**Spot-welding robot station: product brief**

**Who and why**
- For car-body and sheet-metal plants that run and repair their own lines.
- They want a floor-standing six-axis robot, complete with stand and welding gun, that they can shift between lines.

**Work**
- 210 kg at the tool flange, gun included, three shifts a day.
- At least 2.4 m from the first axis to the wrist centre, with no dead sector all round.
- The three main axes reach at least 100°/s.
- Electrode force 4,500 N; opening at least 150 mm; welds at least 200 mm in from a panel's edge.
- Heating-equivalent weld current 3.3 kA.

**Place**
- The stand covers at most 2.0 x 1.5 m of floor. The station weighs at most 3,000 kg.
- It is anchored to concrete for work and moved without a crane.
- Spatter and metal dust; electrical boxes at the base to IP65.

**Must fit**
- Tool flange ISO 9409-1-125-6-M10; stock electrode caps with the 1:10 taper of ISO 5821.
- The plant's cabinets: 400 V drives, 24 V brakes, weld inverter of 500 V at 1 kHz.
- Cooling water at 6 bar.

**Repair**
- Cables and hoses to the gun are changed without disturbing the arm's own wiring.
- After a motor change, plant staff restore that axis's zero with hand tools.

**Business**
- 300 stations a year.
- Factory cost at most €90,000, without cabinets.
- Our shop machines, cuts, bends, welds, paints and assembles. Suppliers cover castings, forgings, mouldings, extrusions, gears, springs, rubber, electronics and drives.

---

## What the load does to the arm

The gun will weigh about 190 kg, with its centre about 0.7 m beyond the flange. I design for the full 210 kg there. Stretched level, that is 3.14 m from the shoulder axis (A2): 210 x 9.81 x 3.14 = 6,470 N m. The arm's own weight adds an estimated 4,500, so A2 holds about 11,000 N m.

An emergency stop at A2's 17,500 N m limit, plus about 620 kg hanging 0.44 m outside A1, tilts the stand by about 20,000 N m.

## Main choices

| Question | Chosen | Loses |
|---|---|---|
| Holding the arm up | Larger A2 drive | A counterbalance for 8,000 N m on a 200 mm lever needs 40 kN: a preloaded wearing unit for the plant to service |
| Wrist motors | Behind the elbow, with shafts through the forearm | At the wrist, 3 x 13 kg x 9.81 x 1.125 m puts 430 N m on A3; behind the elbow they relieve it |
| Gun | C-shaped, straight stroke | A scissor gun with 400 mm arms tilts its tips by 2.3° after 16 mm of cap wear |
| Transformer | On the gun | In the cabinet, 8 m of two 900 mm² leads is 129 kg of copper |
| A1 end stop | Trailing block | A fixed stop blocks part of the circle |

Reach is 440 mm of shoulder offset, 1,135 of upper arm and 1,127 from elbow to wrist centre: 2,702 mm.

## Six axes against their drives

| Axis | Needed | Available |
|---|---|---|
| A1 | 100°/s in 1 s, stretched: about 4,100 kg m² x 1.75 rad/s² = 7,200 N m | 7,000 rated, 17,500 peak |
| A2 | 11,000 N m | 15,500 rated at 5 rpm |
| A3 | payload 4,130 + wrist about 800 N m | 7,500 |
| A4 | 210 x 9.81 x 0.88 = 1,810 N m | 1,950 |
| A5 | 1,810 N m | 2,050 |
| A6 | gun's offset from the axis | 920, or 210 kg at 0.44 m |

Transformer and actuator lie on opposite sides of A6, which keeps the gun's centre near it.

A1 and A2 have 250:1 cycloidal reducers, A3 240:1. A1's motor at 5,000 rpm gives 120°/s; A2 and A3 reach 115 and 110. A2's motor holds 75 x 250 x 0.85 = 15,900 N m, and its 80 N m brake holds 20,000. The reducer bears 17,500, so what a stop on the brake puts through it has to be worked out.

For cost, the A1 and A2 reducers share flanges, seats and screw circles; A2's is 240 mm long and A1's 150. One input pinion serves all three main axes. Eighteen M16 carry each large output by friction: 18 x 110 kN x 0.15 x 0.1 m = 29,700 N m, against 17,500.

## Turning past the full circle

A1 turns ±185°. A lug on the base pushes a steel block along a curved slot in the carousel, 19° each way, until the block's tongue meets the slot's end. At 406 mm radius the drive's peak is 43 kN. Less its three screw holes the tongue has about 1,750 mm², so this push loads it with 25 MPa of shear, and no screw takes it in shear. A2 and A3 end on polyurethane buffers.

## A slim wrist

Three concentric shafts run through the forearm. Toothed belts drive the outer two; the A6 motor drives the inner one through a sliding spline. Mitre gears and two side belts carry A5 and A6 on through the fork. Eccentric rollers tension the side belts, and the gears run in oil.

## A gun that stays square

A ball screw of 10 mm lead pushes the electrode. 4,500 N takes 4,500 x 0.010 / 2π / 0.85 = 8.4 N m; the motor holds 12. The stroke is 200 mm, with 20 more for cap wear and spring of the C-arm.

The aluminium C-arm also carries the current. At an estimated 20 µΩ, 3.3 kA makes 218 W, which leaves by its skin and the cooled adapter. Solid copper bars join it to the transformer; a 1,000 mm² braid follows the moving electrode. Both poles are insulated from the gun's body.

## A stand that rolls, then holds

Weight alone holds 2,700 x 9.81 x 0.44 = 11,700 N m sideways, less than the 20,000 N m tilt. Four bolted outriggers therefore take eight M24 floor anchors.

To move the stand, the anchors are undone; then four castor feet screw down and lift it 7 mm. The outriggers come off, and the feet lower it onto its wheels. On an uneven floor two castors may carry nearly everything: 1,350 kg each at 2,700, if the weight lies midway. They are rated 1,500 kg, so the folded arm's balance must still be checked.

With the anchors undone, an arm stretched sideways tips the stand even at rest: 11,000 + 620 x 9.81 x 0.44 = 13,700 N m. Struts must first lock A2 and A3 with the arm folded over the stand.

## Pieces at 300 a year

Sand-casting patterns pay at this volume; die-casting tools of this size would not. Plate and sheet need no tools.

| Family | Material | Process and what it asks |
|---|---|---|
| Base, carousel, tilting body | ductile iron | sand cast; milled seats |
| Upper arm, forearm, fork, belt covers | A356 | sand cast; draft and core openings |
| Gun body, belt case, C-arm | A356 | sand cast; milled joints |
| Base electrical boxes | A356 | sand cast; blind screw holes under lids and sockets |
| Stand, fork rails | S235 | cut plate and tube, welded; robot's seat milled afterwards |
| Covers, hose boxes | S235, 5052 | laser cut, folded |
| Wrist housing | 6061 | turned from tube |
| Gun bracket | 7075 | cut and milled plate |
| Shafts, pulleys | C45 | turned or sawn, milled, ground |
| Pinions, mitre gears | 16MnCr5 | cut, case hardened, ground |
| Trailing stop | 42CrMo4 | block cast, shoe milled; quenched and tempered |
| Bus bars, electrode adapters | copper | sawn, milled or turned; silvered contacts |
| Insulators | phenolic laminate | turned or routed |

Bought: motors, reducers, bearings, belts, ball screw, transformer, braid, castors, linear guide, sockets, clamps and hose fittings.

## Hoses that don't hang

An 80 mm hose carries weld power, water and gun cables; a 48 mm hose carries the arm's cables. The bundles roll round the base column in sleeves, then enter the hoses and follow the upper arm in clamps. On the forearm the large hose lies in a U. A spring-loaded saddle travels 485 mm and pays out 970.

The gun's section unplugs in a box on the forearm, with its water couplings below the plugs and over drain holes. At the base, water stays outside the sealed boxes.

## Building and repairing it

1. Weld and mill the stand; bolt on the base.
2. Fit A1, carousel, A2 and upper arm.
3. Build the wrist on the bench, join it to the forearm and hang the forearm.
4. Fit the hose retractor, then the gun on its shims.
5. Lay the cables, close the boxes, fill the wrist with oil and set the zeros.

A window in the forearm shows both motor belts. Gauge pins through reamed holes set each arm axis's zero. A motor takes its brake along, so the struts must also hold the arm, and a trestle the gun, while it is off. An arm that a dead motor can't fold must hang from a hoist instead.

## Check against the brief

| Target | Verdict |
|---|---|
| 210 kg | Met for holding on all axes but A4 and A5, where it isn't shown: the payload alone takes 1,810 N m of their 1,950 and 2,050, with its centre estimated. The gun's centre must be measured and the wrist's own weight added; an axis that comes out past its figure needs a stronger motor |
| Three shifts a day | Not shown: A2's reducer is rated for 6,000 h, or 250 days round the clock, at 15,500 N m and 5 rpm; its life in the plant's real cycle has to be worked out, then tested |
| Reach 2.4 m | Met, 2.70 m |
| No dead sector | Met, ±185° |
| 100°/s | Met by the gearing, 110°/s at the slowest main axis; raising the stretched arm that fast takes 11,000 x 1.75 / 0.85 = 22.6 kW from A2's 16 kW motor, and about 10 kW from A3's 8.5 kW one, so the two are ordered for 24 and 11 kW over 3 s, longer than a full sweep of either axis; their supplier must confirm this, and it is to be tested |
| 4,500 N | Met by the drive, 8.4 of 12 N m; the C-arm's spring and fatigue to be tested |
| Opening, depth | Met, 200 mm and about 260 mm |
| 3.3 kA | Temperatures to be tested |
| Floor 2.0 x 1.5 m | Met, 1.72 x 1.32 m |
| 3,000 kg | Specified at 2,700 kg, the sum of the piece estimates; to be weighed |
| Move without a crane | Missed for now: without struts to keep the arm folded the stand can tip, and their loads and fixing points have to be worked out; effort to be tested |
| IP65; water at 6 bar | To be tested |
| Spatter, metal dust | The push rod has a scraper and the electrode hoses are spatter-proof; to be tested on the whole gun |
| Flange, supplies | Flange met: six M10 on 125 mm, 80 mm centring. Voltages met: 400 V, 24 V, and 500 V at 1 kHz; the plant must say whether its drives give A2's 37 A and A1's peaks of 64 A |
| Electrode caps | 1:10 taper met; its 18 mm size to be checked against the plant's stock |
| Gun hoses and cables apart | Met from the forearm box to the gun; missed behind it, where two clamps round the base column also hold the arm's wiring, and the base's only window lies behind the electrical box that the arm's cables run through; each bundle needs its own clamp there, and the gun's a way out that leaves this box in place |
| Zero by hand tools | Met by gauge pins for the six arm axes; the gun has none and must be zeroed shut, to be tested |
| €90,000 | Not costed: suppliers' prices and our shop's hours must be added up before release; served by shared drive parts, sand castings, plate work and no counterbalance |

Weak spots that stay open:

- Without a counterbalance, A2's drive carries the weight all the time.
- The buffers don't survive an unbraked full-speed run; buffer and stop are then renewed. All three stops must still halt the arm, A1's against 0.5 x 4,100 x 2.09² = 9,000 J and what its motor adds by spin and push; that has to be worked out and tested.
- The fork's ring round the A5 reducer has 25 mm of wall, at about 1 kg more on A3. With 13 mm it would see an estimated 86 MPa at peak torque; the thicker wall brings this to about 86 x 13 / 25 = 45 MPa. A5 must still not reverse at peak on every move, and the ring's fatigue, with the notches of its 32 tapped M6 holes, is to be worked out and tested: a crack would drop the gun.
- The slim A5 and A6 reducers work hard for their size. Suppliers must confirm the tilting loads of the three large ones.

The model that follows has none of the changes in points 1 and 3 yet, and its release waits for all four:

1. Work out and draw struts and trestle; work out whether the stops as drawn halt the arm, and strengthen them if not.
2. Have the suppliers confirm the short-time power of the A2 and A3 motors and the life of A2's reducer.
3. Part the column clamps and give the gun's bundle its way out.
4. Work out the loads on A4 and A5, the load on A2's reducer in a stop on the brake, and the fatigue of the fork's ring; add up the cost.

design.py (build123d, millimetres) builds the pieces and their assembly, and ends with product, the parts list, where each made piece names the folder of its shop programs. Its other words: bodies: what moves as one, the first standing still; joins: how the copies of a body hold; joints: a tree, each at 0 in the pose drawn; stops: copies that meet at the end of a range; couples: gears, screws, belts and cables; followers: pushed along until they touch; springs: their two ends; order: each copy with the way it comes from, and how far; show: about six seconds of the product at work; stands: false if it is held, hung or bolted down; mounted: what a wall, door or bench holds; pushed: stays until it is moved on; slings: cloth or cord fast to two bodies; yearly: how many are made in a year; spec: the ratings, loads, sizes and flows of such a product; drives: what moves each axis; tools: tool points with their payload; harnesses: wires and cables with their ends, holds and runs, cut to length; tolerances: datums, sizes and fits that matter, by piece. Part 1 of 7:

FILE: design.py
"""Six-axis spot welding robot of the 210 kg class, with a servo C-gun, on a steel pedestal."""
import itertools
import math
from collections import namedtuple
from functools import cache

from build123d import *

X, Y, Z = Vector(1, 0, 0), Vector(0, 1, 0), Vector(0, 0, 1)
ORIGIN = Vector(0, 0, 0)

# ---------------------------------------------------------------- axes
BASE_Z = 565                    # base face above the floor
SHOULDER_OUT, SHOULDER_UP = 440, 950
UPPER_ARM = 1135
ELBOW_DROP = 60                 # A4 lies this far under A3
FOREARM = 1125
HAND = 185                      # wrist centre to the flange
PLATE_UP = 485                  # underside of the carousel above the base face
ARM_SIDE = 169                  # inner face of the upper arm from the middle plane
PILOT = 6                       # depth of the recesses that centre the large reducers
# Ranges count from the pose as drawn, in which A2 stands at -90 (of -155 to 35) and A3 at 90 (of -130 to 155).
A1_RANGE, A2_RANGE, A3_RANGE, A5_RANGE = [-185, 185], [-65, 125], [-220, 65], [-130, 130]

# ---------------------------------------------------------------- standards
PITCH = {3: 0.5, 4: 0.7, 5: 0.8, 6: 1, 8: 1.25, 10: 1.5, 12: 1.75, 14: 1.5, 16: 2, 24: 3}       # M14 is the fine thread of the screw plugs and water elbows
CLEAR = {3: 3.4, 4: 4.5, 5: 5.5, 6: 6.6, 8: 9, 10: 11, 12: 13.5, 16: 17.5, 24: 26}
HEAD = {3: 5.5, 4: 7, 5: 8.5, 6: 10, 8: 13, 10: 16, 12: 18, 16: 24, 24: 36}     # ISO 4762
HEX = {3: 2.5, 4: 3, 5: 4, 6: 5, 8: 6, 10: 8, 12: 10, 16: 14, 24: 19}
DRILL_POINT = 118
LEAD_IN = 0.8                   # chamfer of milled seats
EDGE = 0.5                      # chamfer of turned edges
PRESS = 0.03                    # a pressed shaft is this much larger than its hole
BEARING_FIT = 0.01              # ground shafts are k5, for bearings and rotors
HUB_FIT = PRESS - BEARING_FIT   # and the hubs on them are bored this much under size, R7
SEAT_FIT = 0.015                # the seat of an angular contact pair is this much under size, N7
RING_PLAY = 0.025               # other outer rings slide into seats this much over size, G7, and are bonded
SLIDE_FIT = 0.04                # keyed hubs that come off by hand are bored this much over size
BOND = 0.05                     # the play of a bonded seat
SLIP = 0.05                     # a spigot is this much smaller than its seat
SHEET = 3                       # boxes and brackets; the inner bend radius is the same
Key = namedtuple("Key", "width height length")
SMALL_KEY, LARGE_KEY = Key(5, 5, 18), Key(8, 7, 40)     # DIN 6885 A, sunk by half
KEY_ROOM, KEY_END = 0.2, 2      # over the key, and from its seat to the end of the shaft
Bearing = namedtuple("Bearing", "bore outside width split")
B6202, B6006, B7205 = Bearing(15, 35, 11, 21.4), Bearing(30, 55, 13, 38.2), Bearing(25, 52, 15, 33.6)
B6909, B6820 = Bearing(45, 68, 12, 55), Bearing(100, 125, 13, 110)
Circlip = namedtuple("Circlip", "shaft groove outside thick")       # DIN 471
INNER_CLIP, MIDDLE_CLIP, OUTER_CLIP = Circlip(15, 14.3, 19, 1), Circlip(30, 28.6, 36, 1.5), Circlip(45, 42.5, 52, 1.75)
CLIP_PLAY, CLIP_GRIP = 0.1, 0.3       # in the groove's width; and the free ring is this much smaller than its floor
OIL_PLUG, OIL_PLUG_L = 14, 10   # DIN 906
# Each axis is mastered by a gauge pin, which goes through two reamed holes when the axis stands as drawn
GAUGE, WRIST_GAUGE = 8, 6
SMALL_DOWEL, BODY_DOWEL, LARGE_DOWEL = (8, 24), (12, 36), (16, 40)
CERAMIC_PLAY = 0.025            # the ceramic dowels slide in, and are bonded
LOCATOR, LOCATOR_SHANK = 20, (12, 18)     # locating pins DIN 6321


# ---------------------------------------------------------------- places and machined features
def facing(point, way, turn=0):
    """The plane through a point that looks along a way, turned about it."""
    way = Vector(way).normalized()
    across = Z if abs(way.X) > 0.9 else X
    across = (across - way * across.dot(way)).normalized()
    return Plane(Vector(point), across.rotate(Axis(ORIGIN, way), turn), way)


def at(point, way=Z, turn=0):
    return facing(point, way, turn).location


def polar(radius, angle, z=0):
    return Vector(radius * math.cos(math.radians(angle)), radius * math.sin(math.radians(angle)), z)


def circle(centre, way, diameter, count, start=None):
    """The places of a screw circle."""
    start = 180 / count if start is None else start
    return [facing(centre, way).from_local_coords(polar(diameter / 2, start + 360 * k / count)) for k in range(count)]


def grid(xs, ys, zs):
    return [Vector(x, y, z) for x in xs for y in ys for z in zs]


def both(size, middle=0):
    return middle - size, middle + size


def oblong(u0, u1, v0, v1, radius=0):
    return [(u, v, radius) if radius else (u, v) for u, v in ((u0, v0), (u1, v0), (u1, v1), (u0, v1))]


def shifted(spots, by):
    return [Vector(spot) + by for spot in spots]


Cut = namedtuple("Cut", "kind spots out d depth inner through")


def feature(kind):
    def cut(spots, out, d, depth=0, inner=0, through=False):
        return Cut(kind, [Vector(spot) for spot in spots], Vector(out), d, depth, inner, through or kind == "hole")
    return cut


hole = feature("hole")          # drilled or cut through
blind = feature("blind")        # drilled to a depth
tapped = feature("tap")
reamed = feature("ream")
recess = feature("recess")      # milled round, with a flat floor
seat = feature("seat")          # the same, finished to fit, with a lead-in
pad = feature("pad")            # a round face of a casting that is milled flat

# ---------------------------------------------------------------- motors and reducers
Motor = namedtuple("Motor", "square corner length flange spigot circle screw bore key plug cap slide splined", defaults=(0, 0, False))
MOTOR_SLIDE = 3.5               # motors that drive a belt slide this far each way in the slots of their flanges, to tension it
MAIN_MOTOR = Motor(255, 66, 330, 20, 230, 300, 16, 30, LARGE_KEY, 46)
SHOULDER_MOTOR = MAIN_MOTOR._replace(length=430)       # A2 has no counterbalance, so its motor has the longest stack of the frame size
ELBOW_MOTOR = Motor(222, 35, 340, 18, 180, 284, 10, 30, LARGE_KEY, 46)
WRIST_MOTOR = Motor(125, 35, 284, 14, 110, 145, 8, 15, SMALL_KEY, 28, slide=MOTOR_SLIDE)
TURN_MOTOR = WRIST_MOTOR._replace(slide=0, splined=True)
GUN_MOTOR = Motor(216, 64, 270, 18, 130, 240, 12, 15, SMALL_KEY, 28, 50, MOTOR_SLIDE)
SPIGOT = 4
SOCKET = {30: 50, 15: 30}       # depth of the keyed socket in the rotor, behind the flange face
SIGNAL_PLUG = 21
PLUG_GAP, PLUG_RISE, PLUG_BACK = 11.5, 8, 52

# Lengths run back from the output face: to the case's front, the flange's two faces, and the rear. The discs lie between two shares of the length.
Reducer = namedtuple("Reducer", "flange body output front flange_from flange_to length case_screws output_screws hollow through dowels discs", defaults=(None, (0.7, 0.42)))
MAIN_GEAR = Reducer(380, 315, 270, 12, 33, 65, 150, (350, 16, 16), (200, 18, 16), 70, False, (136, 1, (LOCATOR_SHANK[0], LOCATOR_SHANK[1] + 2)))
SHOULDER_GEAR = MAIN_GEAR._replace(length=240)       # A2 bears the arm's whole weight: the same flanges, with wider discs and crank bearings, which reach on into the barrel
ELBOW_GEAR = Reducer(300, 245, 205, 12, 27, 55, 138, (274, 16, 12), (165, 12, 16), 64, False)
ROLL_GEAR = Reducer(220, 184, 150, 6, 6, 44, 80, (202, 24, 8), (122, 12, 12), 66, True)
# The units of A5 and A6 are slim and long: their discs are wider by as much as the torque asks of the smaller pin circle.
TILT_GEAR = Reducer(168, 142, 112, 13, 60, 84, 84, (154, 32, 6), (90, 12, 10), 36, True, None, (0.8, 0.36))
TURN_GEAR = Reducer(146, 122, 90, 5, 5, 32, 77, (134, 16, 6), (58, 8, 10), 30, False, (76, 1, (SMALL_DOWEL[0], SMALL_DOWEL[1] / 2)), (0.8, 0.42))
Teeth = namedtuple("Teeth", "module count angle face")
PINION, SPLINE = Teeth(2, 18, 20, 45), Teeth(0.6, 23, 20, 40)
PINION_LENGTH = 260

# ---------------------------------------------------------------- pedestal
DECK_L, DECK_W, DECK_T = 1456, 1200, 35
TUBE, TUBE_WALL, FRAME_Z = 70, 8, 213
STRIP_T, BELLY_T = 20, 15
DECK_Z = FRAME_Z + TUBE + STRIP_T
DECK_WINDOW = (900, 730, 60)
RISER_L, RISER_W, RISER_FOOT_T, RISER_TOP_T, RISER_WALL = 1170, 1000, 25, 35, 15
RISER_Z = DECK_Z + DECK_T + RISER_FOOT_T
RISER_SEAT = 2                  # the seat of the base is milled this deep after welding
RISER_H = BASE_Z + RISER_SEAT - RISER_TOP_T - RISER_Z
RISER_VENT = 240
HAND_HOLE = (420, 110, 50)      # in each end of the riser, for the bolts of the base
SIDE_Y, END_X = (DECK_W - TUBE) / 2, (DECK_L - TUBE) / 2
BELLY_SCREWS = (-537, 177, 355)
# To move the stand, the castors' feet are screwed down until the outriggers hang free. These are unbolted, and the feet let the stand down on its wheels.
OUTRIGGER_Y, OUTRIGGER_W, OUTRIGGER_T, LEG_W, FOOT_L = 350, 180, 25, 148, 132
OUTRIGGER_SCREWS, OUTRIGGER_GRIP = grid([0], (*both(28), *both(57)), [FRAME_Z + TUBE / 2]), 8      # sunk in the leg, through the end tube into a tapped strip
ANCHOR, ANCHOR_AT = 26, (85, 52)
GUSSET, GUSSET_T = [(0, 0), (107, 0), (107, 40), (27, 258), (0, 258)], 20
CORNER_PLATE, CORNER_Z = [(-240, 0), (0, 0), (0, -110), (97, -110, 10), (97, 60, 30), (-100, 60), (-240, 25, 10)], 210
CASTOR_X, CASTOR_Y, CASTOR_D, CASTOR_H, CASTOR_PLATE, CASTOR_HOLES = 650, 520, 144, 176, 10, 60
# A castor's heights count down from its plate.
CASTOR_RACE, CASTOR_RING, CASTOR_DRUM, CASTOR_NECK, CASTOR_PLAY = -24, (-33, -48), (-56, -126), 112, 0.1
KINGPIN, STEM_D, STEM_PITCH, STEM_COLLAR, FOOT_TRAVEL, FOOT_LIFT = 60, 24, 5, (32, 4), 34, 5       # the foot's stem is Tr24x5
GRIP_D, GRIP_Z, GRIP_FLUTES = 132, (-58, -84, -108), 24      # the hand wheel that is the stem's nut
WHEEL_D, WHEEL_W, WHEEL_TRAIL, AXLE_D = 80, 46, 60, 16
WHEEL_AT = Vector(0, WHEEL_TRAIL, WHEEL_D / 2 - CASTOR_H)
CASTOR_SCREWS = [Vector(x + u, y + v, 0) for x in both(CASTOR_X) for y in both(CASTOR_Y) for u, v in ((-CASTOR_HOLES, -CASTOR_HOLES), (CASTOR_HOLES, CASTOR_HOLES))]
BASE_CIRCLE, BASE_PIN_Y = 620, 260

BELLY_CUTS = dict(screws=hole(grid(BELLY_SCREWS, both(SIDE_Y), [BELLY_T]), Z, CLEAR[16], BELLY_T),
                  castors=tapped(CASTOR_SCREWS, -Z, 10, BELLY_T, through=True))
SIDE_TUBE_CUTS = dict(screws=hole(grid(BELLY_SCREWS, [0], [TUBE / 2]), Z, CLEAR[16], TUBE))
END_TUBE_CUTS = dict(screws=hole([(y + spot.Y, TUBE / 2, 0) for y in both(OUTRIGGER_Y) for spot in OUTRIGGER_SCREWS], Y, CLEAR[16], TUBE))
LEG_CUTS = dict(heads=recess(shifted(OUTRIGGER_SCREWS, X * OUTRIGGER_T), X, HEAD[16] + 2, OUTRIGGER_T - OUTRIGGER_GRIP), screws=hole(OUTRIGGER_SCREWS, -X, CLEAR[16], OUTRIGGER_T))
LEG_STRIP_CUTS = dict(screws=tapped(shifted(OUTRIGGER_SCREWS, -X * TUBE), X, 16, STRIP_T, through=True))
STRIP_CUTS = dict(screws=tapped(grid(BELLY_SCREWS, [0], [0]), -Z, 16, STRIP_T, through=True))
FOOT_CUTS = dict(anchors=hole(grid([ANCHOR_AT[0]], both(ANCHOR_AT[1]), [OUTRIGGER_T]), Z, ANCHOR, OUTRIGGER_T))
RISER_TOP_CUTS = dict(tooling=hole(grid(both(500), both(420), [RISER_TOP_T]), Z, 8, RISER_TOP_T),
                      seat=recess([Z * RISER_TOP_T], Z, 840, RISER_SEAT, inner=460),
                      bolts=hole(circle(Z * (RISER_TOP_T - RISER_SEAT), Z, BASE_CIRCLE, 8), Z, CLEAR[24], RISER_TOP_T - RISER_SEAT),
                      pins=reamed(grid([0], both(BASE_PIN_Y), [RISER_TOP_T - RISER_SEAT]), Z, LOCATOR_SHANK[0], RISER_TOP_T - RISER_SEAT, through=True))

# ---------------------------------------------------------------- end stops
# The controller brakes each axis before its stop. The buffers bear the arm's weight and the drive's push; after a run into one at speed it is renewed.
Buffer = namedtuple("Buffer", "width height length")
BUFFER_FLOOR, BUFFER_ROOM = 6, 4
# A1: a steel block trails in a curved slot of the carousel. A lug on the drum, with a buffer at each side, takes its nose along to the slot's end, so that A1 can pass half a turn.
# The block's own tongue meets the slot's end; its long foot and the shoe keep it from tipping.
TRAIL_R, TRAIL_ANGLE, TRAIL_DRAWN, TRAIL_SLOT = 406, 135, 122, 30
TRAIL_PLAY, TRAIL_FLOAT = 0.2, 0.3      # in the slot, and between the milled lands
LAND_UNDER, LAND_TOP = -4, 19
TONGUE_ARC, TRAIL_FOOT_ARC, TRAIL_NOSE_AT, TRAIL_FOOT = 3.5, 12.5, -8, -38      # degrees each way from the middle; the nose's angle; the foot's underside
SHOE_W, SHOE_L, SHOE_T, SHOE_PITCH = 56, 84, 12, 22
DRUM_BUFFER, DRUM_LUG, DRUM_LUG_ANGLE = Buffer(70, 70, 50), 24, TRAIL_ANGLE + TRAIL_NOSE_AT + 180       # half the lug's width
DRUM_BUFFER_Z = TRAIL_FOOT - BUFFER_ROOM - DRUM_BUFFER.height / 2
TRAIL_TOUCH = 13.5              # degrees from the lug's middle to the nose's when they meet
TRAIL_TRAVEL = math.ceil(A1_RANGE[1] - 180 + TRAIL_TOUCH)      # degrees each way, to just past the controller's limit
TRAIL_RANGE = both(TRAIL_TRAVEL, TRAIL_ANGLE - TRAIL_DRAWN)
TRAIL_ENDS = both(TRAIL_TRAVEL + TONGUE_ARC - math.degrees(TRAIL_PLAY / 2 / TRAIL_R), TRAIL_ANGLE)
Land = namedtuple("Land", "radii angles z")
TRAIL_LANDS = [Land(both(DRUM_BUFFER.width / 2, TRAIL_R), both(TRAIL_TRAVEL + TRAIL_FOOT_ARC, TRAIL_ANGLE), LAND_UNDER),
               Land(both(SHOE_W / 2, TRAIL_R), both(TRAIL_TRAVEL + 5, TRAIL_ANGLE), LAND_TOP)]
DRUM_SEATS = [Plane(Rot(0, 0, DRUM_LUG_ANGLE) * at((TRAIL_R, side * DRUM_LUG, PLATE_UP + DRUM_BUFFER_Z), side * Y)) for side in (-1, 1)]
# A2 and A3: a tooth under the upper arm meets a buffer on a cast block. Angles count from +x toward -z.
Stop = namedtuple("Stop", "radius tooth sweep buffer gauge gauge_r")
SHOULDER_STOP = Stop(225, 26, [-90 - angle for angle in A2_RANGE[::-1]], Buffer(60, 80, 80), 33, 209)
ELBOW_STOP = Stop(192, 9, [90 + angle for angle in A3_RANGE], Buffer(70, 50, 60), 192.5, 168)
STOP_TOP, STOP_BLOCK_ARCS = ARM_SIDE - BUFFER_ROOM, (32, 40)
TOOTH_HORN, TOOTH_WAIST = 5, (225, 12)      # A2's tooth reaches to both walls of the arm: degrees of full width at each end; radius and half angle of the rest


def buffer_seats(stop, centre):
    """The planes on which the two buffers stand; they look toward the tooth."""
    return [Plane(at(centre + Y * (STOP_TOP - stop.buffer.height / 2), Y, angle + side * stop.tooth) * at((stop.radius, side * stop.buffer.length, 0), -side * Y))
            for angle, side in zip(stop.sweep, (-1, 1))]


def buffer_cuts(faces):
    return {f"buffer_{k}": tapped([face.origin], face.z_dir, 8, 16) for k, face in enumerate(faces, 1)}


def stop_cuts(stop, centre):
    return dict(**buffer_cuts(buffer_seats(stop, centre)), gauge=reamed(circle(centre + Y * STOP_TOP, Y, 2 * stop.gauge_r, 1, stop.gauge), Y, GAUGE, 12))


# ---------------------------------------------------------------- hoses and their clamps (DIN 3015)
Clamp = namedtuple("Clamp", "bores width half length screws")
BIG_HOSE, SMALL_HOSE = 80, 48
LOOP_R, LOOP_GAP = 285, 28      # the two bundles roll round the column at LOOP_R, give or take LOOP_GAP
BIG_CLAMP = Clamp([(0, BIG_HOSE)], 120, 49, 45, both(50))
SMALL_CLAMP = Clamp([(0, SMALL_HOSE)], 92, 36, 30, both(36))
TWIN_CLAMP = Clamp([(-LOOP_GAP, 39), (LOOP_GAP, 34)], 110, 28, 30, (0,))
FLOOR_CLAMP_ANGLE, PLATE_CLAMP_ANGLE, LOOP_ANGLE = -45, -65, -160
CLAMP_PLATE_T = 8
CLAMP_PLATE_CUTS = dict(screw=tapped([ORIGIN], -Z, 8, CLAMP_PLATE_T, through=True))
Clip = namedtuple("Clip", "bore height")
CABLE_POST, CABLE_CLIP, SMALL_CLIP, HOSE_CLIP, HOSE_POST = Clip(32, 124), Clip(19, 22), Clip(15, 22), Clip(20, 20), Clip(20, 52)

# ---------------------------------------------------------------- base
COLUMN_TOP = PLATE_UP + PILOT - MAIN_GEAR.flange_to
BASE_FLOOR, BOSS_TOP, BOSS_D, CLAMP_PAD_TOP = 24, 36, 78, 60
FOOT_R, FOOT_RELIEF = 242, 6
BASE_SECTION = [(140, FOOT_RELIEF), (FOOT_R - FOOT_RELIEF, FOOT_RELIEF, 6), (FOOT_R, 0), (356, 0), (364, 435), (368, 435), (368, 444), (363, 444), (363, 460), (368, 460), (368, 477), (353, 477),
                (346, BASE_FLOOR, 8), (190, BASE_FLOOR, 8), (190, COLUMN_TOP), (150, COLUMN_TOP), (150, COLUMN_TOP - 42),
                (172, COLUMN_TOP - 64, 10), (172, BASE_FLOOR, 8), (140, BASE_FLOOR)]
DRUM_R = 365
DOG_GAUGE = (13, -16.5)         # the gauge hole of A1: its angle, and its height under the carousel
BOX_FRONT, BOX_BACK, BOX_HALF, BOX_TOP = 280, 490, 298, 330
BOX_FLOOR, BOX_FOOT, BOX_WALL, BOX_PAD = 92, 4, 6, 3       # the box's floor lies above the water hoses; milled pads stand proud of its walls
SHELF, SHELF_TOP, SHELF_T = (220, 455, 165, 255), BOX_FLOOR - BOX_FOOT, 24
BASE_WINDOW = (300, 220, 160)   # width, height, middle
BOX_SCREWS = grid([345], both(235), [SHELF_TOP]) + grid([435], both(235), [SHELF_TOP])
EARTH_POINT, LOCK_WASHER, EARTH_LUG_T = Vector(435, 185, BOX_FLOOR + BOX_WALL), (8.4, 15, 0.8), 1
BOX_FEET = [*BOX_SCREWS, EARTH_POINT - Z * (BOX_WALL + BOX_FOOT)]
BASE_CUTS = dict(
    foot=pad([ORIGIN], -Z, 712, inner=2 * FOOT_R),
    drains=hole(circle(Z * FOOT_RELIEF, Z, 430, 8), -Z, 8, BASE_FLOOR - FOOT_RELIEF),
    column=pad([Z * COLUMN_TOP], Z, MAIN_GEAR.flange, inner=300),
    bore=seat([Z * COLUMN_TOP], Z, MAIN_GEAR.body, 52, through=True),
    reducer=tapped(circle(Z * COLUMN_TOP, Z, *MAIN_GEAR.case_screws[:2]), Z, 16, 28),
    bolts=tapped(circle(ORIGIN, -Z, BASE_CIRCLE, 8), -Z, 24, BOSS_TOP, through=True),
    gauge=reamed([polar(368, DOG_GAUGE[0], PLATE_UP + DOG_GAUGE[1])], polar(1, DOG_GAUGE[0]), GAUGE, 16, through=True),
    pins=reamed(grid([0], both(BASE_PIN_Y), [0]), -Z, LOCATOR, BASE_FLOOR, through=True),
    clamp=tapped([polar(LOOP_R, FLOOR_CLAMP_ANGLE, CLAMP_PAD_TOP)], Z, 8, 18),
    **buffer_cuts(DRUM_SEATS),
    earth=tapped(BOX_FEET[-1:], Z, 8, 16),
    box=tapped(BOX_SCREWS, Z, 8, 17))

# ---------------------------------------------------------------- boxes at the base
# Connection box and converter box are tight to IP65: each is a cast tub with a gasket under its lid, and no screw hole goes through a wall.
# The cables come in through glands; the five screws in the floor are set with sealant. The water stays outside, under the floor.
BOX_FACE, BOX_RIM, BOX_RIM_T, BOX_BOSS = 374, 12, 14, 17       # the wall with the glands; the rim for a lid; the depth of metal at a blind screw
GASKET_T, GASKET_GAP = 2, 1.6
BOX_BRIM = BOX_TOP - SHEET - GASKET_GAP
BOX_SIDE, BOX_CORNER = [(BOX_BACK, BOX_HALF), (BOX_FRONT, BOX_HALF), (BOX_FRONT, 242), (BOX_FACE, 110)], 15
BOX_PLAN = [(x, side * y, BOX_CORNER) for side in (1, -1) for x, y in BOX_SIDE[::side]]
BOX_LID_SCREWS = [Vector(x, side * y, BOX_BRIM) for x, y in ((484, 55), (484, 165), (484, 275), (385, 292), (286, 275), (332, 179), (380, 60)) for side in (-1, 1)]
Gland = namedtuple("Gland", "at thread bundle")
BOX_GLANDS = [Gland(Vector(BOX_FACE - BOX_PAD, y, 180), thread, bundle) for y, thread, bundle in ((44, 63, 39), (-44, 50, 26))]
BOX_GLAND_L = 30
SideBox = namedtuple("SideBox", "x0 x1 z0 z1 depth side back way")
CONVERTER_BOX = SideBox(230, 360, 25, 275, 112, -1, BOX_HALF + BOX_PAD + GASKET_GAP, Vector(322, 0, 232))
MEDIA_BOX = SideBox(213, 490, 20, 290, 110, 1, BOX_HALF, Vector(385, 0, 60))
CONVERTER_PAD = oblong(296, 350, 104, 262, 8)
LIP, CABLE_WAY, WATER_WAY = 24, 36, 48
SIDE_BOX_SCREWS = ((305, 338), (116, 180))
BOARD_L, BOARD_W, BOARD_T, BOARD_RISE, BOARD_INSET = 150, 100, 1.6, 8, 5
BOARD_AT = Vector(295, -CONVERTER_BOX.back - BOX_WALL - BOARD_RISE, 132)
BOARD_HOLES = grid(both(BOARD_W / 2 - BOARD_INSET), (0, *both(BOARD_L / 2 - BOARD_INSET)), [BOARD_T])
BOARD_POSTS = [BOARD_AT + Vector(spot.X, 0, spot.Y) for spot in BOARD_HOLES]
RESOLVERS, SUPPLY_NETS = ("A1", "A2", "A3", "A4", "A5", "A6", "GUN"), ("+24V", "GND", "TX_P", "TX_N", "RX_P", "RX_N")
PRESS_NUT = (7, 11, 4.4)        # M5: hole, body, height
Socket = namedtuple("Socket", "at length width height")
MOTOR_SOCKET, WELD_SOCKET = [Socket(Vector(BOX_BACK + BOX_PAD, gland.at.Y, gland.at.Z), 140, 56, 37) for gland in BOX_GLANDS]
DATA_SOCKET = Socket(Vector(CONVERTER_BOX.x1 + BOX_PAD, -CONVERTER_BOX.back - 66, 165), 186, 50, 45)
SOCKET_RIM, SOCKET_FLANGE, SOCKET_BACK = 10, 5, 15
# The motor socket's insert. Above, the large poles 1 to 12: a column for the phases and earth of each of A1 to A3.
# Below, the small poles 13 to 36: a column for the brakes of A1 to A3, and one for each wrist axis
Poles = namedtuple("Poles", "columns rows pitch up", defaults=(0,))
LARGE_POLES, SMALL_POLES = Poles(3, 4, 11, 27), Poles(4, 6, 7, -16.5)
SMALL_POLE_CORE = 2.5           # mm2, the thickest core that a small pole takes
COUPLINGS = grid([BOX_BACK], [BOX_HALF + 60], both(25, 185))
COUPLING_THREAD = 20

# ---------------------------------------------------------------- carousel
SHOULDER = Vector(-SHOULDER_OUT, 0, SHOULDER_UP - PLATE_UP)
PLATE_R, PLATE_T, PLATE_TOP, HUB_TOP, HUB_FLOOR = 452, 18, 32, 75, 50
BEAD, RIM_T = TRAIL_LANDS[0].radii, PLATE_T - LAND_UNDER      # a bead stiffens the rim from below
PLATE_SECTION = [(0, 0), (BEAD[0], 0), (BEAD[0], LAND_UNDER), (BEAD[1], LAND_UNDER), (BEAD[1], 0), (PLATE_R, 0),
                 (PLATE_R, PLATE_T, 4), (368, PLATE_T, 6), (366, PLATE_TOP), (0, PLATE_TOP)]
CUP_R, CUP_WALL, CUP_Y, CUP_FLOOR = 224, 16, -15, 66
CUP_RIM = [(-250, 578), (-160, 471), (-58, 335), (40, 252), (129, 208), (250, 152)]
BARREL_R, MOTOR_SIDE, NECK_SIDE, NECK_CHAMFER = 220, -120, -72, 30
SHOULDER_SEAT = ARM_SIDE + PILOT - MAIN_GEAR.flange_to
BARREL = [(0, MOTOR_SIDE), (187, MOTOR_SIDE), (BARREL_R + 1, -62, 20), (BARREL_R + 1, SHOULDER_SEAT, 3), (0, SHOULDER_SEAT)]
BARREL_ROOM = [(0, -88), (172, -88, 10), (202, -48, 10), (202, 62, 10), (0, 62)]
NECK = [(-335, PLATE_T), (-662, 328), (-662, 465), (-440, 465), (-272, 604), (-160, 470), (-160, PLATE_T)]
NECK_ROOM = [(-325, 50, 15), (-575, 290, 15), (-440, 465), (-245, 465, 15), (-245, 50, 15)]
NECK_WALL = 18
BARREL_EAR, BARREL_EAR_T = oblong(113, 155, 140, 210, 5), 30
NECK_RIBS, NECK_RIB = [(-200, 240), (-342, 116)], (110, 26, 135)      # middles; length, width, slant
CUP_RIBS, CUP_RIB_H = [((-152, -135), 315), ((124, 131), PLATE_T)], 5      # between two angles, from a height up to the rim
SLOT_R, SLOT_ANGLES, SLOT_MOUTH = (238, 348), (-48, 8), 50
# Behind the cup a hump slopes up over the cables' slot, and opens toward the far side. A black cap on it takes the end of the large hose.
HUMP_R, HUMP_TOP, HUMP_WALL, HUMP_EDGE, HUMP_BLEND = 362, 134, 10, 14, 12
HUMP_FOOT, HUMP_RIDGE, HUMP_END = -236, -50, 75       # along y
CUP_WINDOW = oblong(-70, 15, 70, 110, 15)       # under the hump, for the cables of the A1 and A2 motors
HOSE_END, HOSE_CAP_L, HOSE_SOCKET = Vector(292, 70, 136), 90, (BIG_HOSE + 4, 70)
HOSE_CAP = [(238, HUMP_TOP), (344, HUMP_TOP), (344, 160, 8), (315, 186, 10), (226, 186, 4), (226, HUMP_TOP + HUMP_BLEND)]
HOSE_CAP_SCREWS, HOSE_CAP_GRIP = grid((255, 300), [HOSE_END.Y - HOSE_CAP_L + 10], [HUMP_TOP]), 41
HOSE_CAP_CUTS = dict(hose=recess([HOSE_END], Y, *HOSE_SOCKET), heads=recess(shifted(HOSE_CAP_SCREWS, Z * (HOSE_CAP_GRIP + 11)), Z, HEAD[6] + 1, 11),
                     screws=hole(HOSE_CAP_SCREWS, -Z, CLEAR[6], HOSE_CAP_GRIP))
SLOT_COVER = (372, 452, 170, 15)            # from, to, width, thickness
GAUGE_DOG = (376, 440, 60, 130, 28)         # from, to, the two sides, depth
RAIL_L, RAIL_IN, RAIL_OUT, RAIL_T, RAIL_SHIFT = 636, 335, 590, 20, 30
RAIL_SCREWS, RAIL_PAD_W = grid(both(105), [388], [0]), 48
POCKET, POCKET_L, POCKET_WALL, POCKET_X = 140, 133, 8, 214
RAILS = [Pos(0, 0, PLATE_TOP), Pos(RAIL_SHIFT, 0, PLATE_TOP) * Rot(0, 0, 180)]
RAIL_PADS = [(rail * Pos(spot)).position for rail in RAILS for spot in RAIL_SCREWS]
SIDE_CLAMP_X, SIDE_CLAMP_Y, SPACER = 65, 410, 40
SIDE_CLAMP = Pos(SIDE_CLAMP_X, SIDE_CLAMP_Y, RAIL_T) * Rot(0, 0, 45)      # it leads the large hose outward, into a bow that twists rather than bends as A2 turns
INNER_CLAMP = Pos(SIDE_CLAMP_X, 275, 50) * Rot(0, 0, 75)      # it leads the small hose outward, clear of the upper arm's hub
CAROUSEL_CUTS = dict(
    pilot=seat([ORIGIN], -Z, MAIN_GEAR.output, PILOT),
    motor_face=pad([Z * HUB_TOP], Z, 344, inner=220),
    motor_seat=seat([Z * HUB_TOP], Z, MAIN_MOTOR.spigot, HUB_TOP - HUB_FLOOR),
    pinion_way=recess([Z * HUB_FLOOR], Z, 70, HUB_FLOOR, through=True),
    output=hole(circle(Z * HUB_FLOOR, Z, *MAIN_GEAR.output_screws[:2]), Z, CLEAR[16], HUB_FLOOR - PILOT),
    motor=tapped(circle(Z * HUB_TOP, Z, MAIN_MOTOR.circle, 4), Z, 16, 30),
    reducer_face=pad([SHOULDER + Y * SHOULDER_SEAT], Y, MAIN_GEAR.flange + 2, inner=305),
    reducer_seat=seat([SHOULDER + Y * SHOULDER_SEAT], Y, MAIN_GEAR.body, 50, through=True),
    reducer=tapped(circle(SHOULDER + Y * SHOULDER_SEAT, Y, *MAIN_GEAR.case_screws[:2]), Y, 16, 28),
    side_face=pad([SHOULDER + Y * MOTOR_SIDE], -Y, 366, inner=220),
    side_seat=seat([SHOULDER + Y * MOTOR_SIDE], -Y, MAIN_MOTOR.spigot, 34, through=True),
    side_motor=tapped(circle(SHOULDER + Y * MOTOR_SIDE, -Y, MAIN_MOTOR.circle, 4), -Y, 16, 32, through=True),
    tooling=hole([polar(410, angle, LAND_UNDER) for angle in (28, 45, -152, -135, -45, -28)], -Z, 8, RIM_T),
    dowels=reamed(circle(Z * PILOT, Z, *MAIN_GEAR.dowels[:2]), -Z, LOCATOR, HUB_FLOOR - PILOT, through=True),
    dog=reamed([polar(PLATE_R + 1, *DOG_GAUGE)], polar(1, DOG_GAUGE[0]), GAUGE, 69, through=True),
    **stop_cuts(SHOULDER_STOP, SHOULDER),
    rails=tapped(RAIL_PADS, Z, 16, PLATE_TOP - LAND_UNDER, through=True),
    cover=tapped(grid([410], both(45), [PLATE_T]), Z, 8, RIM_T, through=True),
    hose_cap=tapped(HOSE_CAP_SCREWS, Z, 6, HUMP_WALL, through=True),
    cable_post=tapped([(0, -190, CUP_FLOOR)], Z, 6, 14),
    twin_clamp=hole([polar(LOOP_R, PLATE_CLAMP_ANGLE)], -Z, CLEAR[8], PLATE_TOP),
    clamp=tapped([(INNER_CLAMP * Pos(X * x)).position for x in SMALL_CLAMP.screws], Z, 8, 22))
RAIL_CUTS = dict(screws=hole(shifted(RAIL_SCREWS, Z * RAIL_T), Z, CLEAR[16], RAIL_T),
                 clamp=tapped([(SIDE_CLAMP * Pos(x, 0, 0)).position for x in BIG_CLAMP.screws], Z, 8, RAIL_T, through=True))
SLOT_COVER_CUTS = dict(screws=hole(shifted(CAROUSEL_CUTS["cover"].spots, Z * SLOT_COVER[3]), Z, CLEAR[8], SLOT_COVER[3]))
SHOE_SCREWS = grid([TRAIL_R], (0, *both(SHOE_PITCH)), [0])
STOP_SHOE = oblong(*both(SHOE_W / 2, TRAIL_R), *both(SHOE_L / 2), 16)
STOP_SHOE_CUTS = dict(screws=tapped(shifted(SHOE_SCREWS, Z * LAND_TOP), -Z, 12, SHOE_T, through=True))
SHOE_GRIP = 43
STOP_PIN_CUTS = dict(heads=recess(shifted(SHOE_SCREWS, Z * TRAIL_FOOT), -Z, 19, LAND_TOP - SHOE_GRIP - TRAIL_FOOT),
                     screws=hole(shifted(SHOE_SCREWS, Z * LAND_TOP), Z, CLEAR[12], SHOE_GRIP))

# ---------------------------------------------------------------- upper arm: x from A2 to A3, z away from its inner face
# Hubs and necks are deep, as they bear the sideways bending and the twist when A1 speeds up or brakes
ARM_ROWS = [(0, 146, 114), (135, 146, 116), (235, 146, 142), (285, 145, 150), (600, 141, 150), (915, 134, 150), (1000, 133, 116), (UPPER_ARM, 131, 114)]    # x, half depth, thickness
# The core draws in at both necks, so that the wall stays 14 or more under the chamfers
ARM_ROOM = [(50, 90, 50, 88), (124, 94, 48, 88), (170, 108, 18, 102), (235, 126, 14, 124), (285, 127, 14, 135), (905, 117, 14, 135), (975, 102, 18, 104), (1011, 88, 48, 88), (1085, 86, 50, 88)]
ARM_CHAMFER, ARM_DRAFT, TOOTH_DRAFT, ARM_GATE_FLAT = 30, 1.5, 1, -150
SCOOP_X, SCOOP, SCOOP_DRAFT, ARM_WALL = 100, (130, 110), 5, 15      # the hub's flat runs on into the slope above the shoulder as an oval: its middle and half axes
HUB_RADII, HUB_T, HUB_WEB, HUB_POCKET, HUB_BOSS = (154, 158), 120, 34, 238, 100
HUB_WASHER = (17, 30, 3)        # hardened, to spread the screws' preload on the aluminium
HUB_COVER_D, HUB_COVER_T, HUB_COVER_CIRCLE = 250, 3, 74
LUG = [(-20, -40), (0, -58), (34, -54, 10), (58, -34, 14), (58, 34, 14), (34, 54, 10), (0, 58), (-20, 40)]
LUG_H, LUG_X = (26, 8), (226, UPPER_ARM - 196)      # the elbow's lug passes over the buffers
ARM_TOP, POST_H, SMALL_PAD_H = 150, 64, 6
ARM_PAD, ARM_PAD_H = (720, 817, *both(103)), 2
BIG_CLAMP_X, SMALL_CLAMP_X = (315, 865), (375, 805)
HUBS = [ORIGIN, X * UPPER_ARM]
ARM_STOPS, EAR_T = [(HUBS[0], SHOULDER_STOP), (HUBS[1], ELBOW_STOP)], 30
UPPER_ARM_CUTS = dict(
    shoulder_pilot=seat(HUBS[:1], -Z, MAIN_GEAR.output, PILOT),
    elbow_pilot=seat(HUBS[1:], -Z, ELBOW_GEAR.output, PILOT),
    cover_faces=pad(shifted(HUBS, Z * HUB_T), Z, 254),
    pockets=recess(shifted(HUBS, Z * HUB_T), Z, HUB_POCKET, HUB_T - HUB_WEB, inner=HUB_BOSS),
    shoulder=hole(circle(Z * HUB_WEB, Z, *MAIN_GEAR.output_screws[:2], 0), Z, CLEAR[16], HUB_WEB - PILOT),
    elbow=hole(circle(HUBS[1] + Z * HUB_WEB, Z, *ELBOW_GEAR.output_screws[:2]), Z, CLEAR[16], HUB_WEB - PILOT),
    dowels=reamed(circle(Z * HUB_WEB, Z, *MAIN_GEAR.dowels[:2], 270), Z, LOCATOR, HUB_WEB - PILOT, through=True),
    gauges=reamed([hub + polar(stop.gauge_r, stop.gauge + 90) for hub, stop in ARM_STOPS], -Z, GAUGE, EAR_T, through=True),
    covers=tapped([spot for hub in HUBS for spot in circle(hub + Z * HUB_T, Z, HUB_COVER_CIRCLE, 3)], Z, 6, 16),
    big_clamps=tapped(grid(BIG_CLAMP_X, BIG_CLAMP.screws, [ARM_TOP + POST_H]), Z, 8, 26),
    small_clamps=tapped(grid(SMALL_CLAMP_X, SMALL_CLAMP.screws, [ARM_TOP + SMALL_PAD_H]), Z, 8, ARM_WALL + SMALL_PAD_H, through=True))
HUB_COVER_CUTS = dict(screws=hole(circle(Z * HUB_COVER_T, Z, HUB_COVER_CIRCLE, 3), Z, CLEAR[6], HUB_COVER_T))

# ---------------------------------------------------------------- forearm: the origin lies on A4 under A3
ELBOW = Z * ELBOW_DROP
ELBOW_SEAT, ELBOW_SIDE = ARM_SIDE + PILOT - ELBOW_GEAR.flange_to, -134
# x, half width, bottom, top, lower and upper corner radius
FOREARM_ROWS = [(-590, 90, -90, 90, 82, 78), (-505, 93, -94, 92, 77, 68), (-420, 97, -97, 95, 71, 58), (-335, 101, -100, 97, 66, 46),
                (-250, 105, -103, 100, 63, 34), (-165, 108, -108, 130, 62, 30), (-80, 110, -120, 192, 50, 30), (5, 110, -138, 209, 32, 30),
                (90, 106, -180, 213, 26, 30), (175, 96, -220, 222, 22, 28), (260, 84, -230, 224, 22, 26)]
FOREARM_WALL, REAR_WALL = 12, 20
COLLAR_X = -686
COLLAR = [(0, 570), (98, 570), (133, 642), (133, 667), (131, 668), (133, 669), (133, -COLLAR_X), (0, -COLLAR_X)]
COLLAR_ROOM = [(0, 540), (70, 540), (70, 575), (104, 640, 8), (104, 655, 5), (76, 655), (76, 700), (0, 700)]
ELBOW_BOSS_R, ELBOW_BOSS_IN = 153, 72
MOTOR_PITCH = 155
WRIST_MOTORS = [Vector(218, 0, -MOTOR_PITCH), Vector(254, 0, MOTOR_PITCH), Vector(272, 0, 0)]      # flange faces of A4, A5, A6
WRIST_AXES = ("A4", "A5", "A6")
REAR_STEP = -82
WEB_X, WEB_T, WEB_H = 152, 20, 100          # the web that bears the outer shaft
WRIST_SPIGOT, WRIST_CIRCLE = 170, 240
WRIST_SCREW_ANGLES = [side + lean for side in (0, 180) for lean in (-54, -18, 18, 54)]
TRAY_Z, TRAY_T = 248, 10
TRAY_POSTS, TRAY_POST_D = grid((-40, 215), (-55, 25), [TRAY_Z]), 30
JUNCTION_X, JUNCTION_Y, JUNCTION_Z, JUNCTION_H = (-456, -246), (-610, 90), 104, 120
JUNCTION_CORNER = 68             # the near wall's lower rear corner is cut off
FOREARM_PAD = (Vector(-472, 0, 100), 36, 44)       # before the box: middle, length, width
JUNCTION_PADS = grid((-420, -300), both(25), [JUNCTION_Z])
STAY_Y = -114
STAY_SCREWS = [Vector(-205, STAY_Y, 82), Vector(-178, STAY_Y, 102)]
GUARD_PAD = Vector(-548, 0, 100)
# A flat rib inside the crown feeds the pads on it from the collar as they freeze
FEED_RIB, FEED_RIB_W = [(-578, 73), (-460, 73), (-440, 76), (-282, 76), (-282, 90), (-578, 82)], 82
GUARD_SCREWS = [GUARD_PAD + Y * y for y in both(14)]
CLIP_PADS = grid([242], [100], (140, -40))
# A covered window in the far side lies over a span of each motor belt, to look at them, measure their tension and lead new ones on
BELT_WINDOW, WINDOW_L, WINDOW_W, WINDOW_RIM, WINDOW_DEPTH = facing((188, 103, 0), Y, -78), 174, 46, 18, 29
WINDOW_SCREWS = [BELT_WINDOW.from_local_coords(spot) for spot in grid(both(WINDOW_L / 4), both(WINDOW_W / 2 + 10), [0]) + grid(both((WINDOW_L + WINDOW_W) / 2 + 10), [0], [0])]
WINDOW_COVER_CUTS = dict(screws=hole(WINDOW_SCREWS, -Y, CLEAR[5], SHEET))

FOREARM_CUTS = dict(
    reducer_face=pad([ELBOW + Y * ELBOW_SEAT], Y, 302, inner=235),
    reducer_seat=seat([ELBOW + Y * ELBOW_SEAT], Y, ELBOW_GEAR.body, 74, through=True),
    reducer=tapped(circle(ELBOW + Y * ELBOW_SEAT, Y, *ELBOW_GEAR.case_screws[:2]), Y, 12, 26),
    motor_face=pad([ELBOW + Y * ELBOW_SIDE], -Y, 314, inner=170),
    motor_seat=seat([ELBOW + Y * ELBOW_SIDE], -Y, ELBOW_MOTOR.spigot, 46, through=True),
    motor=tapped(circle(ELBOW + Y * ELBOW_SIDE, -Y, ELBOW_MOTOR.circle, 4, 0), -Y, ELBOW_MOTOR.screw, 26),
    rear_seat=seat(WRIST_MOTORS[2:], X, WRIST_MOTOR.spigot, SPIGOT + 1),
    rear_slides=recess(WRIST_MOTORS[:2], X, WRIST_MOTOR.spigot + 2 * MOTOR_SLIDE, SPIGOT + 1),
    rear_ways=recess(WRIST_MOTORS, X, 107, 40, through=True),
    **{f"{axis}_motor": tapped(circle(face, X, WRIST_MOTOR.circle, 4), X, 8, 19) for axis, face in zip(WRIST_AXES, WRIST_MOTORS)},
    bearing=seat([X * WEB_X], X, B6909.outside + RING_PLAY, B6909.width),
    shaft_way=recess([X * WEB_X], X, 61, WEB_T, through=True),
    collar_face=pad([X * COLLAR_X], -X, 266, inner=152),
    collar_seat=seat([X * COLLAR_X], -X, WRIST_SPIGOT, 8),
    wrist=tapped([facing(X * COLLAR_X, -X).from_local_coords(polar(WRIST_CIRCLE / 2, a)) for a in WRIST_SCREW_ANGLES], -X, 10, 24),
    tray=tapped(TRAY_POSTS, Z, 10, 24),
    junction=tapped(JUNCTION_PADS, Z, 8, 16),
    guard=tapped(GUARD_SCREWS, Z, 6, 15),
    clip=tapped(CLIP_PADS[:1], Y, 6, 12),
    small_clip=tapped(CLIP_PADS[1:], Y, 6, 12),
    window=tapped(WINDOW_SCREWS, Y, 5, 11),
    **stop_cuts(ELBOW_STOP, ELBOW),
    stay_faces=pad(STAY_SCREWS, -Y, 26),
    stay=tapped(STAY_SCREWS, -Y, 8, 16))

# ---------------------------------------------------------------- hose retractor and junction box, in the forearm's frame
TRAY_TOP = TRAY_Z + TRAY_T
RETRACTOR_X, RETRACTOR_Y, RETRACTOR_H, RETRACTOR_BEVEL = (-260, 555), (-640, 82), 172, 142
MOUTH_X, TRAY_BACK = -323, 595
HOSE_Z, RETURN_Y, RETURN_CLAMP_X, U_X, U_R = 340, -560, -135, 260, 250
OUTLET = Vector(MOUTH_X, 0, HOSE_Z)
OUTLET_HOLE, OUTLET_CIRCLE, OUTLET_FLANGE = 115, 130, 15
# The outlet is flared both ways, so that the ribs of the hose don't catch on it.
OUTLET_SECTION = [(56.5, -60), (59, -60), (59, -OUTLET_FLANGE), (72, -OUTLET_FLANGE), (72, -SHEET), (57, -SHEET), (57, 20), (55.5, 20), (54, 10), (54, -20)]
TRAY_WINDOW = (-220, RETURN_Y, 110, 90)
# A spring on a rod above the hose pushes a saddle into the hose's U, which pays out twice the saddle's travel.
SADDLE_BACK, SADDLE_NOSE, SADDLE_TRAVEL = 345, 466, 485
TRACK_W, TRACK_H, TRACK_PITCH, RUNNER_L, RUNNER_W, RUNNER_H = 20, 17.5, 60, 78, 44, 30      # profile rail and runner block, size 20
RUNNER = Vector(400, RETURN_Y / 2, TRAY_TOP)
TRACK_MIDDLE, TRACK_L = RUNNER - X * SADDLE_TRAVEL / 2, SADDLE_TRAVEL + RUNNER_L
TRACK_HOLES, RUNNER_HOLES = grid([TRACK_PITCH * k for k in range(-4, 5)], [0], [0]), grid(both(18), both(16), [RUNNER_H])
STOP_L, STOP_W, STOP_T = 24, 64, 15
TRACK_STOPS, STOP_HOLES = [TRACK_MIDDLE + X * x for x in both((TRACK_L + STOP_L) / 2)], grid([0], both(20), [0])
SADDLE = [(x, RUNNER.Y + side * half, radius) for side in (1, -1) for x, half, radius in [(SADDLE_BACK, 218, 5), (SADDLE_NOSE, 90, 200)][::side]]
SADDLE_Z, SADDLE_T = TRAY_TOP + RUNNER_H, 60
SPRING_D, SPRING_WIRE, SPRING_COILS, SPRING_FREE = 42, 3.5, 52, 950
SPRING_FOOT, SPRING_ROD_D, SPRING_ROD_L = Vector(MOUTH_X + SHEET, RUNNER.Y, 401), 30, 795
PUSHER_X, PUSHER_T, PUSHER_FOOT = 426, 40, 20
PUSHER_AT = Vector(PUSHER_X, RUNNER.Y, SADDLE_Z + SADDLE_T)
PUSHER = [(-50, 0), (50, 0), (50, PUSHER_FOOT, 3), (23, PUSHER_FOOT, 11), (23, 75, 20), (-23, 75, 20), (-23, PUSHER_FOOT, 11), (-50, PUSHER_FOOT, 3)]
PUSHER_SCREWS = shifted(grid([PUSHER_T / 2], both(41), [0]), PUSHER_AT)
SPRING_L = PUSHER_X - SPRING_FOOT.X
HOOD_SCREWS = grid((-200, 370), (RETRACTOR_Y[0] - 15, RETRACTOR_Y[1] + 15), [TRAY_TOP]) + [Vector(RETRACTOR_X[1] + 15, sum(RETRACTOR_Y) / 2, TRAY_TOP)]
MOUTH_SCREWS = grid([MOUTH_X + 40], (-620, -380, -100, 66), [TRAY_TOP])
STAY_TOP = grid((-215, -135), [STAY_Y - 26], [TRAY_Z])
STAY = [(-236, TRAY_Z), (-236, 150), (-243, 100), (-205, 58), (-108, 160), (-108, TRAY_Z)]
GUARD_PATH = [(-534, 101.5), (-568, 101.5), (-568, 128), (-533, 208), (-515, 240), (-492, 262), (-462, 272), (MOUTH_X - 1.5, 272), (MOUTH_X - 1.5, 249)]
GUARD_W = 50
BIG_GLAND, SMALL_GLAND = Vector(-398, JUNCTION_Y[1], 162), Vector(-300, JUNCTION_Y[1], 162)
GLAND_THREADS, GLAND_L = {BIG_HOSE: 63, SMALL_HOSE: 50}, 50
# The large gland is bent, and points the hose outward and down, so that its loop over the elbow stays wide through all of A3's range
GLAND_NECK, GLAND_R, GLAND_BEND = 120, 70, 45
BIG_GLAND_AT = at(BIG_GLAND, Y, 112)
GLAND_MOUTH = Pos(GLAND_R, 0, GLAND_NECK) * Rot(0, GLAND_BEND, 0) * Pos(-GLAND_R, 0, 0)
# A steel angle in the box lies under the gland nuts and the box's screws, and takes the swing of both hose loops to the forearm
CONNECTING_X, CONNECTING_W, CONNECTING_T, CONNECTING_FOOT, CONNECTING_H = -442, 180, 5, 130, 103
GLAND_WALL = SHEET + CONNECTING_T
JUNCTION_DRAINS = grid((-420, -370), (-70, -140), [JUNCTION_Z])       # under the water couplings
LID_SCREWS = grid([JUNCTION_X[0] + 16], (-570, -260, 50), [JUNCTION_Z + JUNCTION_H])
TRAY_CUTS = dict(
    posts=hole(shifted(TRAY_POSTS, Z * TRAY_T), Z, CLEAR[10], TRAY_T),
    hood=tapped(HOOD_SCREWS, Z, 6, TRAY_T, through=True),
    mouth=tapped(MOUTH_SCREWS, Z, 6, TRAY_T, through=True),
    track=tapped(shifted(TRACK_HOLES, TRACK_MIDDLE), Z, 5, TRAY_T, through=True),
    stops=tapped([spot for stop in TRACK_STOPS for spot in shifted(STOP_HOLES, stop)], Z, 6, TRAY_T, through=True),
    stay=tapped(STAY_TOP, -Z, 6, TRAY_T, through=True),
    clamp=tapped(grid([RETURN_CLAMP_X], [RETURN_Y + y for y in BIG_CLAMP.screws], [TRAY_TOP]), Z, 8, TRAY_T, through=True))

# ---------------------------------------------------------------- wrist: the origin is its centre
ROOT_X, ROOT_PILOT = 297, 4
ROLL_FACE = ROOT_X - ROOT_PILOT
HOUSING_L = FOREARM + COLLAR_X - ROLL_FACE - ROLL_GEAR.flange_to
HOUSING_FLANGE, HEAD_POCKET = 26, 21
HOUSING_SECTION = [(75, -6), ((WRIST_SPIGOT - 3 * SLIP) / 2, -6), ((WRIST_SPIGOT - 3 * SLIP) / 2, 0), (133, 0), (133, 24), (109, 85), (109, HOUSING_L),
                   (ROLL_GEAR.body / 2, HOUSING_L), (ROLL_GEAR.body / 2, 58), (75, 58)]
TAB_W, TAB_L, TAB_T, TAB_Y = 50, 48, 15, 128
TAB_SCREWS, ROLL_GAUGE_Y = grid(both(14), [TAB_Y], [14]), TAB_Y + TAB_T / 2
HOUSING_CUTS = dict(
    screws=hole([polar(WRIST_CIRCLE / 2, a, HOUSING_FLANGE) for a in WRIST_SCREW_ANGLES], Z, CLEAR[10], HOUSING_FLANGE),
    reducer=tapped(circle(Z * HOUSING_L, Z, *ROLL_GEAR.case_screws[:2]), Z, 8, 24),
    near_tab=tapped(TAB_SCREWS, Y, 6, 13),
    far_tab=tapped(shifted(TAB_SCREWS, -Y * 2 * TAB_Y), -Y, 6, 13))
TAB_CUTS = dict(screws=hole(shifted(TAB_SCREWS, Y * TAB_T), Y, CLEAR[6], TAB_T), gauge=reamed([(0, ROLL_GAUGE_Y, TAB_L)], Z, WRIST_GAUGE, TAB_L - 1, through=True))

FORK_HALF, FORK_GAP, FORK_BOSS_R, FORK_WAIST, FORK_HEEL = 112, 78, TILT_GEAR.flange / 2, 65, 22
FORK_RING_R = 96                # leaves a wall of 25 round the seat of the A5 reducer; the belt covers keep to FORK_BOSS_R
TILT_HALF, TILT_R, NOSE_R, TILT_FACE, TURN_FACE = FORK_GAP - 2, 78, TURN_GEAR.flange / 2, 66, 152
TILT_SEAT, NEAR_DECK = TILT_FACE + TILT_GEAR.flange_from, TILT_FACE + TILT_GEAR.length      # the near side lies flush with the A5 reducer's back
# Mitre gears are measured from their apex.
MITRE_MODULE, MITRE_TEETH, MITRE_FACE, MITRE_BACK, MITRE_BACKLASH, PRESSURE_ANGLE = 4, 16, 12, 48, 0.3, 20
BELT_PITCH, BELT_W, BELT_T, BELT_CORD = 8, 20, 2.4, 0.7
MOTOR_TEETH, SHAFT_TEETH, WRIST_TEETH = 22, 40, 25
BELTS = {"Motor belt": 560, "A5 belt": 640, "A6 belt": 576, "Gun belt": 736}
# A toothed roller as large as the pulleys runs inside each wrist belt and takes up its slack on an eccentric, so that no belt is bent backward
BELT_SLACK, ROLLER_HUB, ROLLER_H, ROLLER_THROW, ROLLER_LIFT = 1, 25, 43, 5, 10
TILT_STATION, TURN_STATION = [(BELTS[name] - BELT_SLACK - WRIST_TEETH * BELT_PITCH) / 2 for name in ("A5 belt", "A6 belt")]       # the cross shafts
STATIONS = [(TILT_STATION, -Y, NEAR_DECK), (TURN_STATION, Y, FORK_HALF)]
TILT_ROLLER, TURN_ROLLER = Vector(135, -NEAR_DECK, ROLLER_LIFT), Vector(94, FORK_HALF, ROLLER_LIFT)
ROOT_SECTION = [(0, 125), (62, 125), (109, 252, 40), (109, ROOT_X), (0, ROOT_X)]
ROOT_ROOM = [(0, 166), (55, 166, 6), (88, 254, 8), (0, 254)]
FORK_MOUTH = [(-100, -110), (185, -110), (115, -10, 20), (115, 10, 20), (185, 110), (-100, 110)]
FORK_POCKETS, FORK_POCKET_DEPTH = [(123, 163, -46, -6, 10), (123, 163, 26, 48, 10)], 58
GEAR_ROOM, GEAR_ROOM_END, GEAR_ROOM_CONE = 82, TURN_STATION - MITRE_BACK, 17      # the room ends in a cone, which follows the flanks of the mouth
GEAR_ROOM_SECTION = [(0, GEAR_ROOM_END), (GEAR_ROOM / 2 - GEAR_ROOM_CONE, GEAR_ROOM_END), (GEAR_ROOM / 2, GEAR_ROOM_END + GEAR_ROOM_CONE), (GEAR_ROOM / 2, ROOT_X), (0, ROOT_X)]
CARTRIDGE_D, CARTRIDGE_CIRCLE, CARTRIDGE_FLANGE, CARTRIDGE_SEAT = 72, 84, 10, 66
NEAR_OUT, FAR_OUT = NEAR_DECK + CARTRIDGE_FLANGE, FORK_HALF + CARTRIDGE_FLANGE
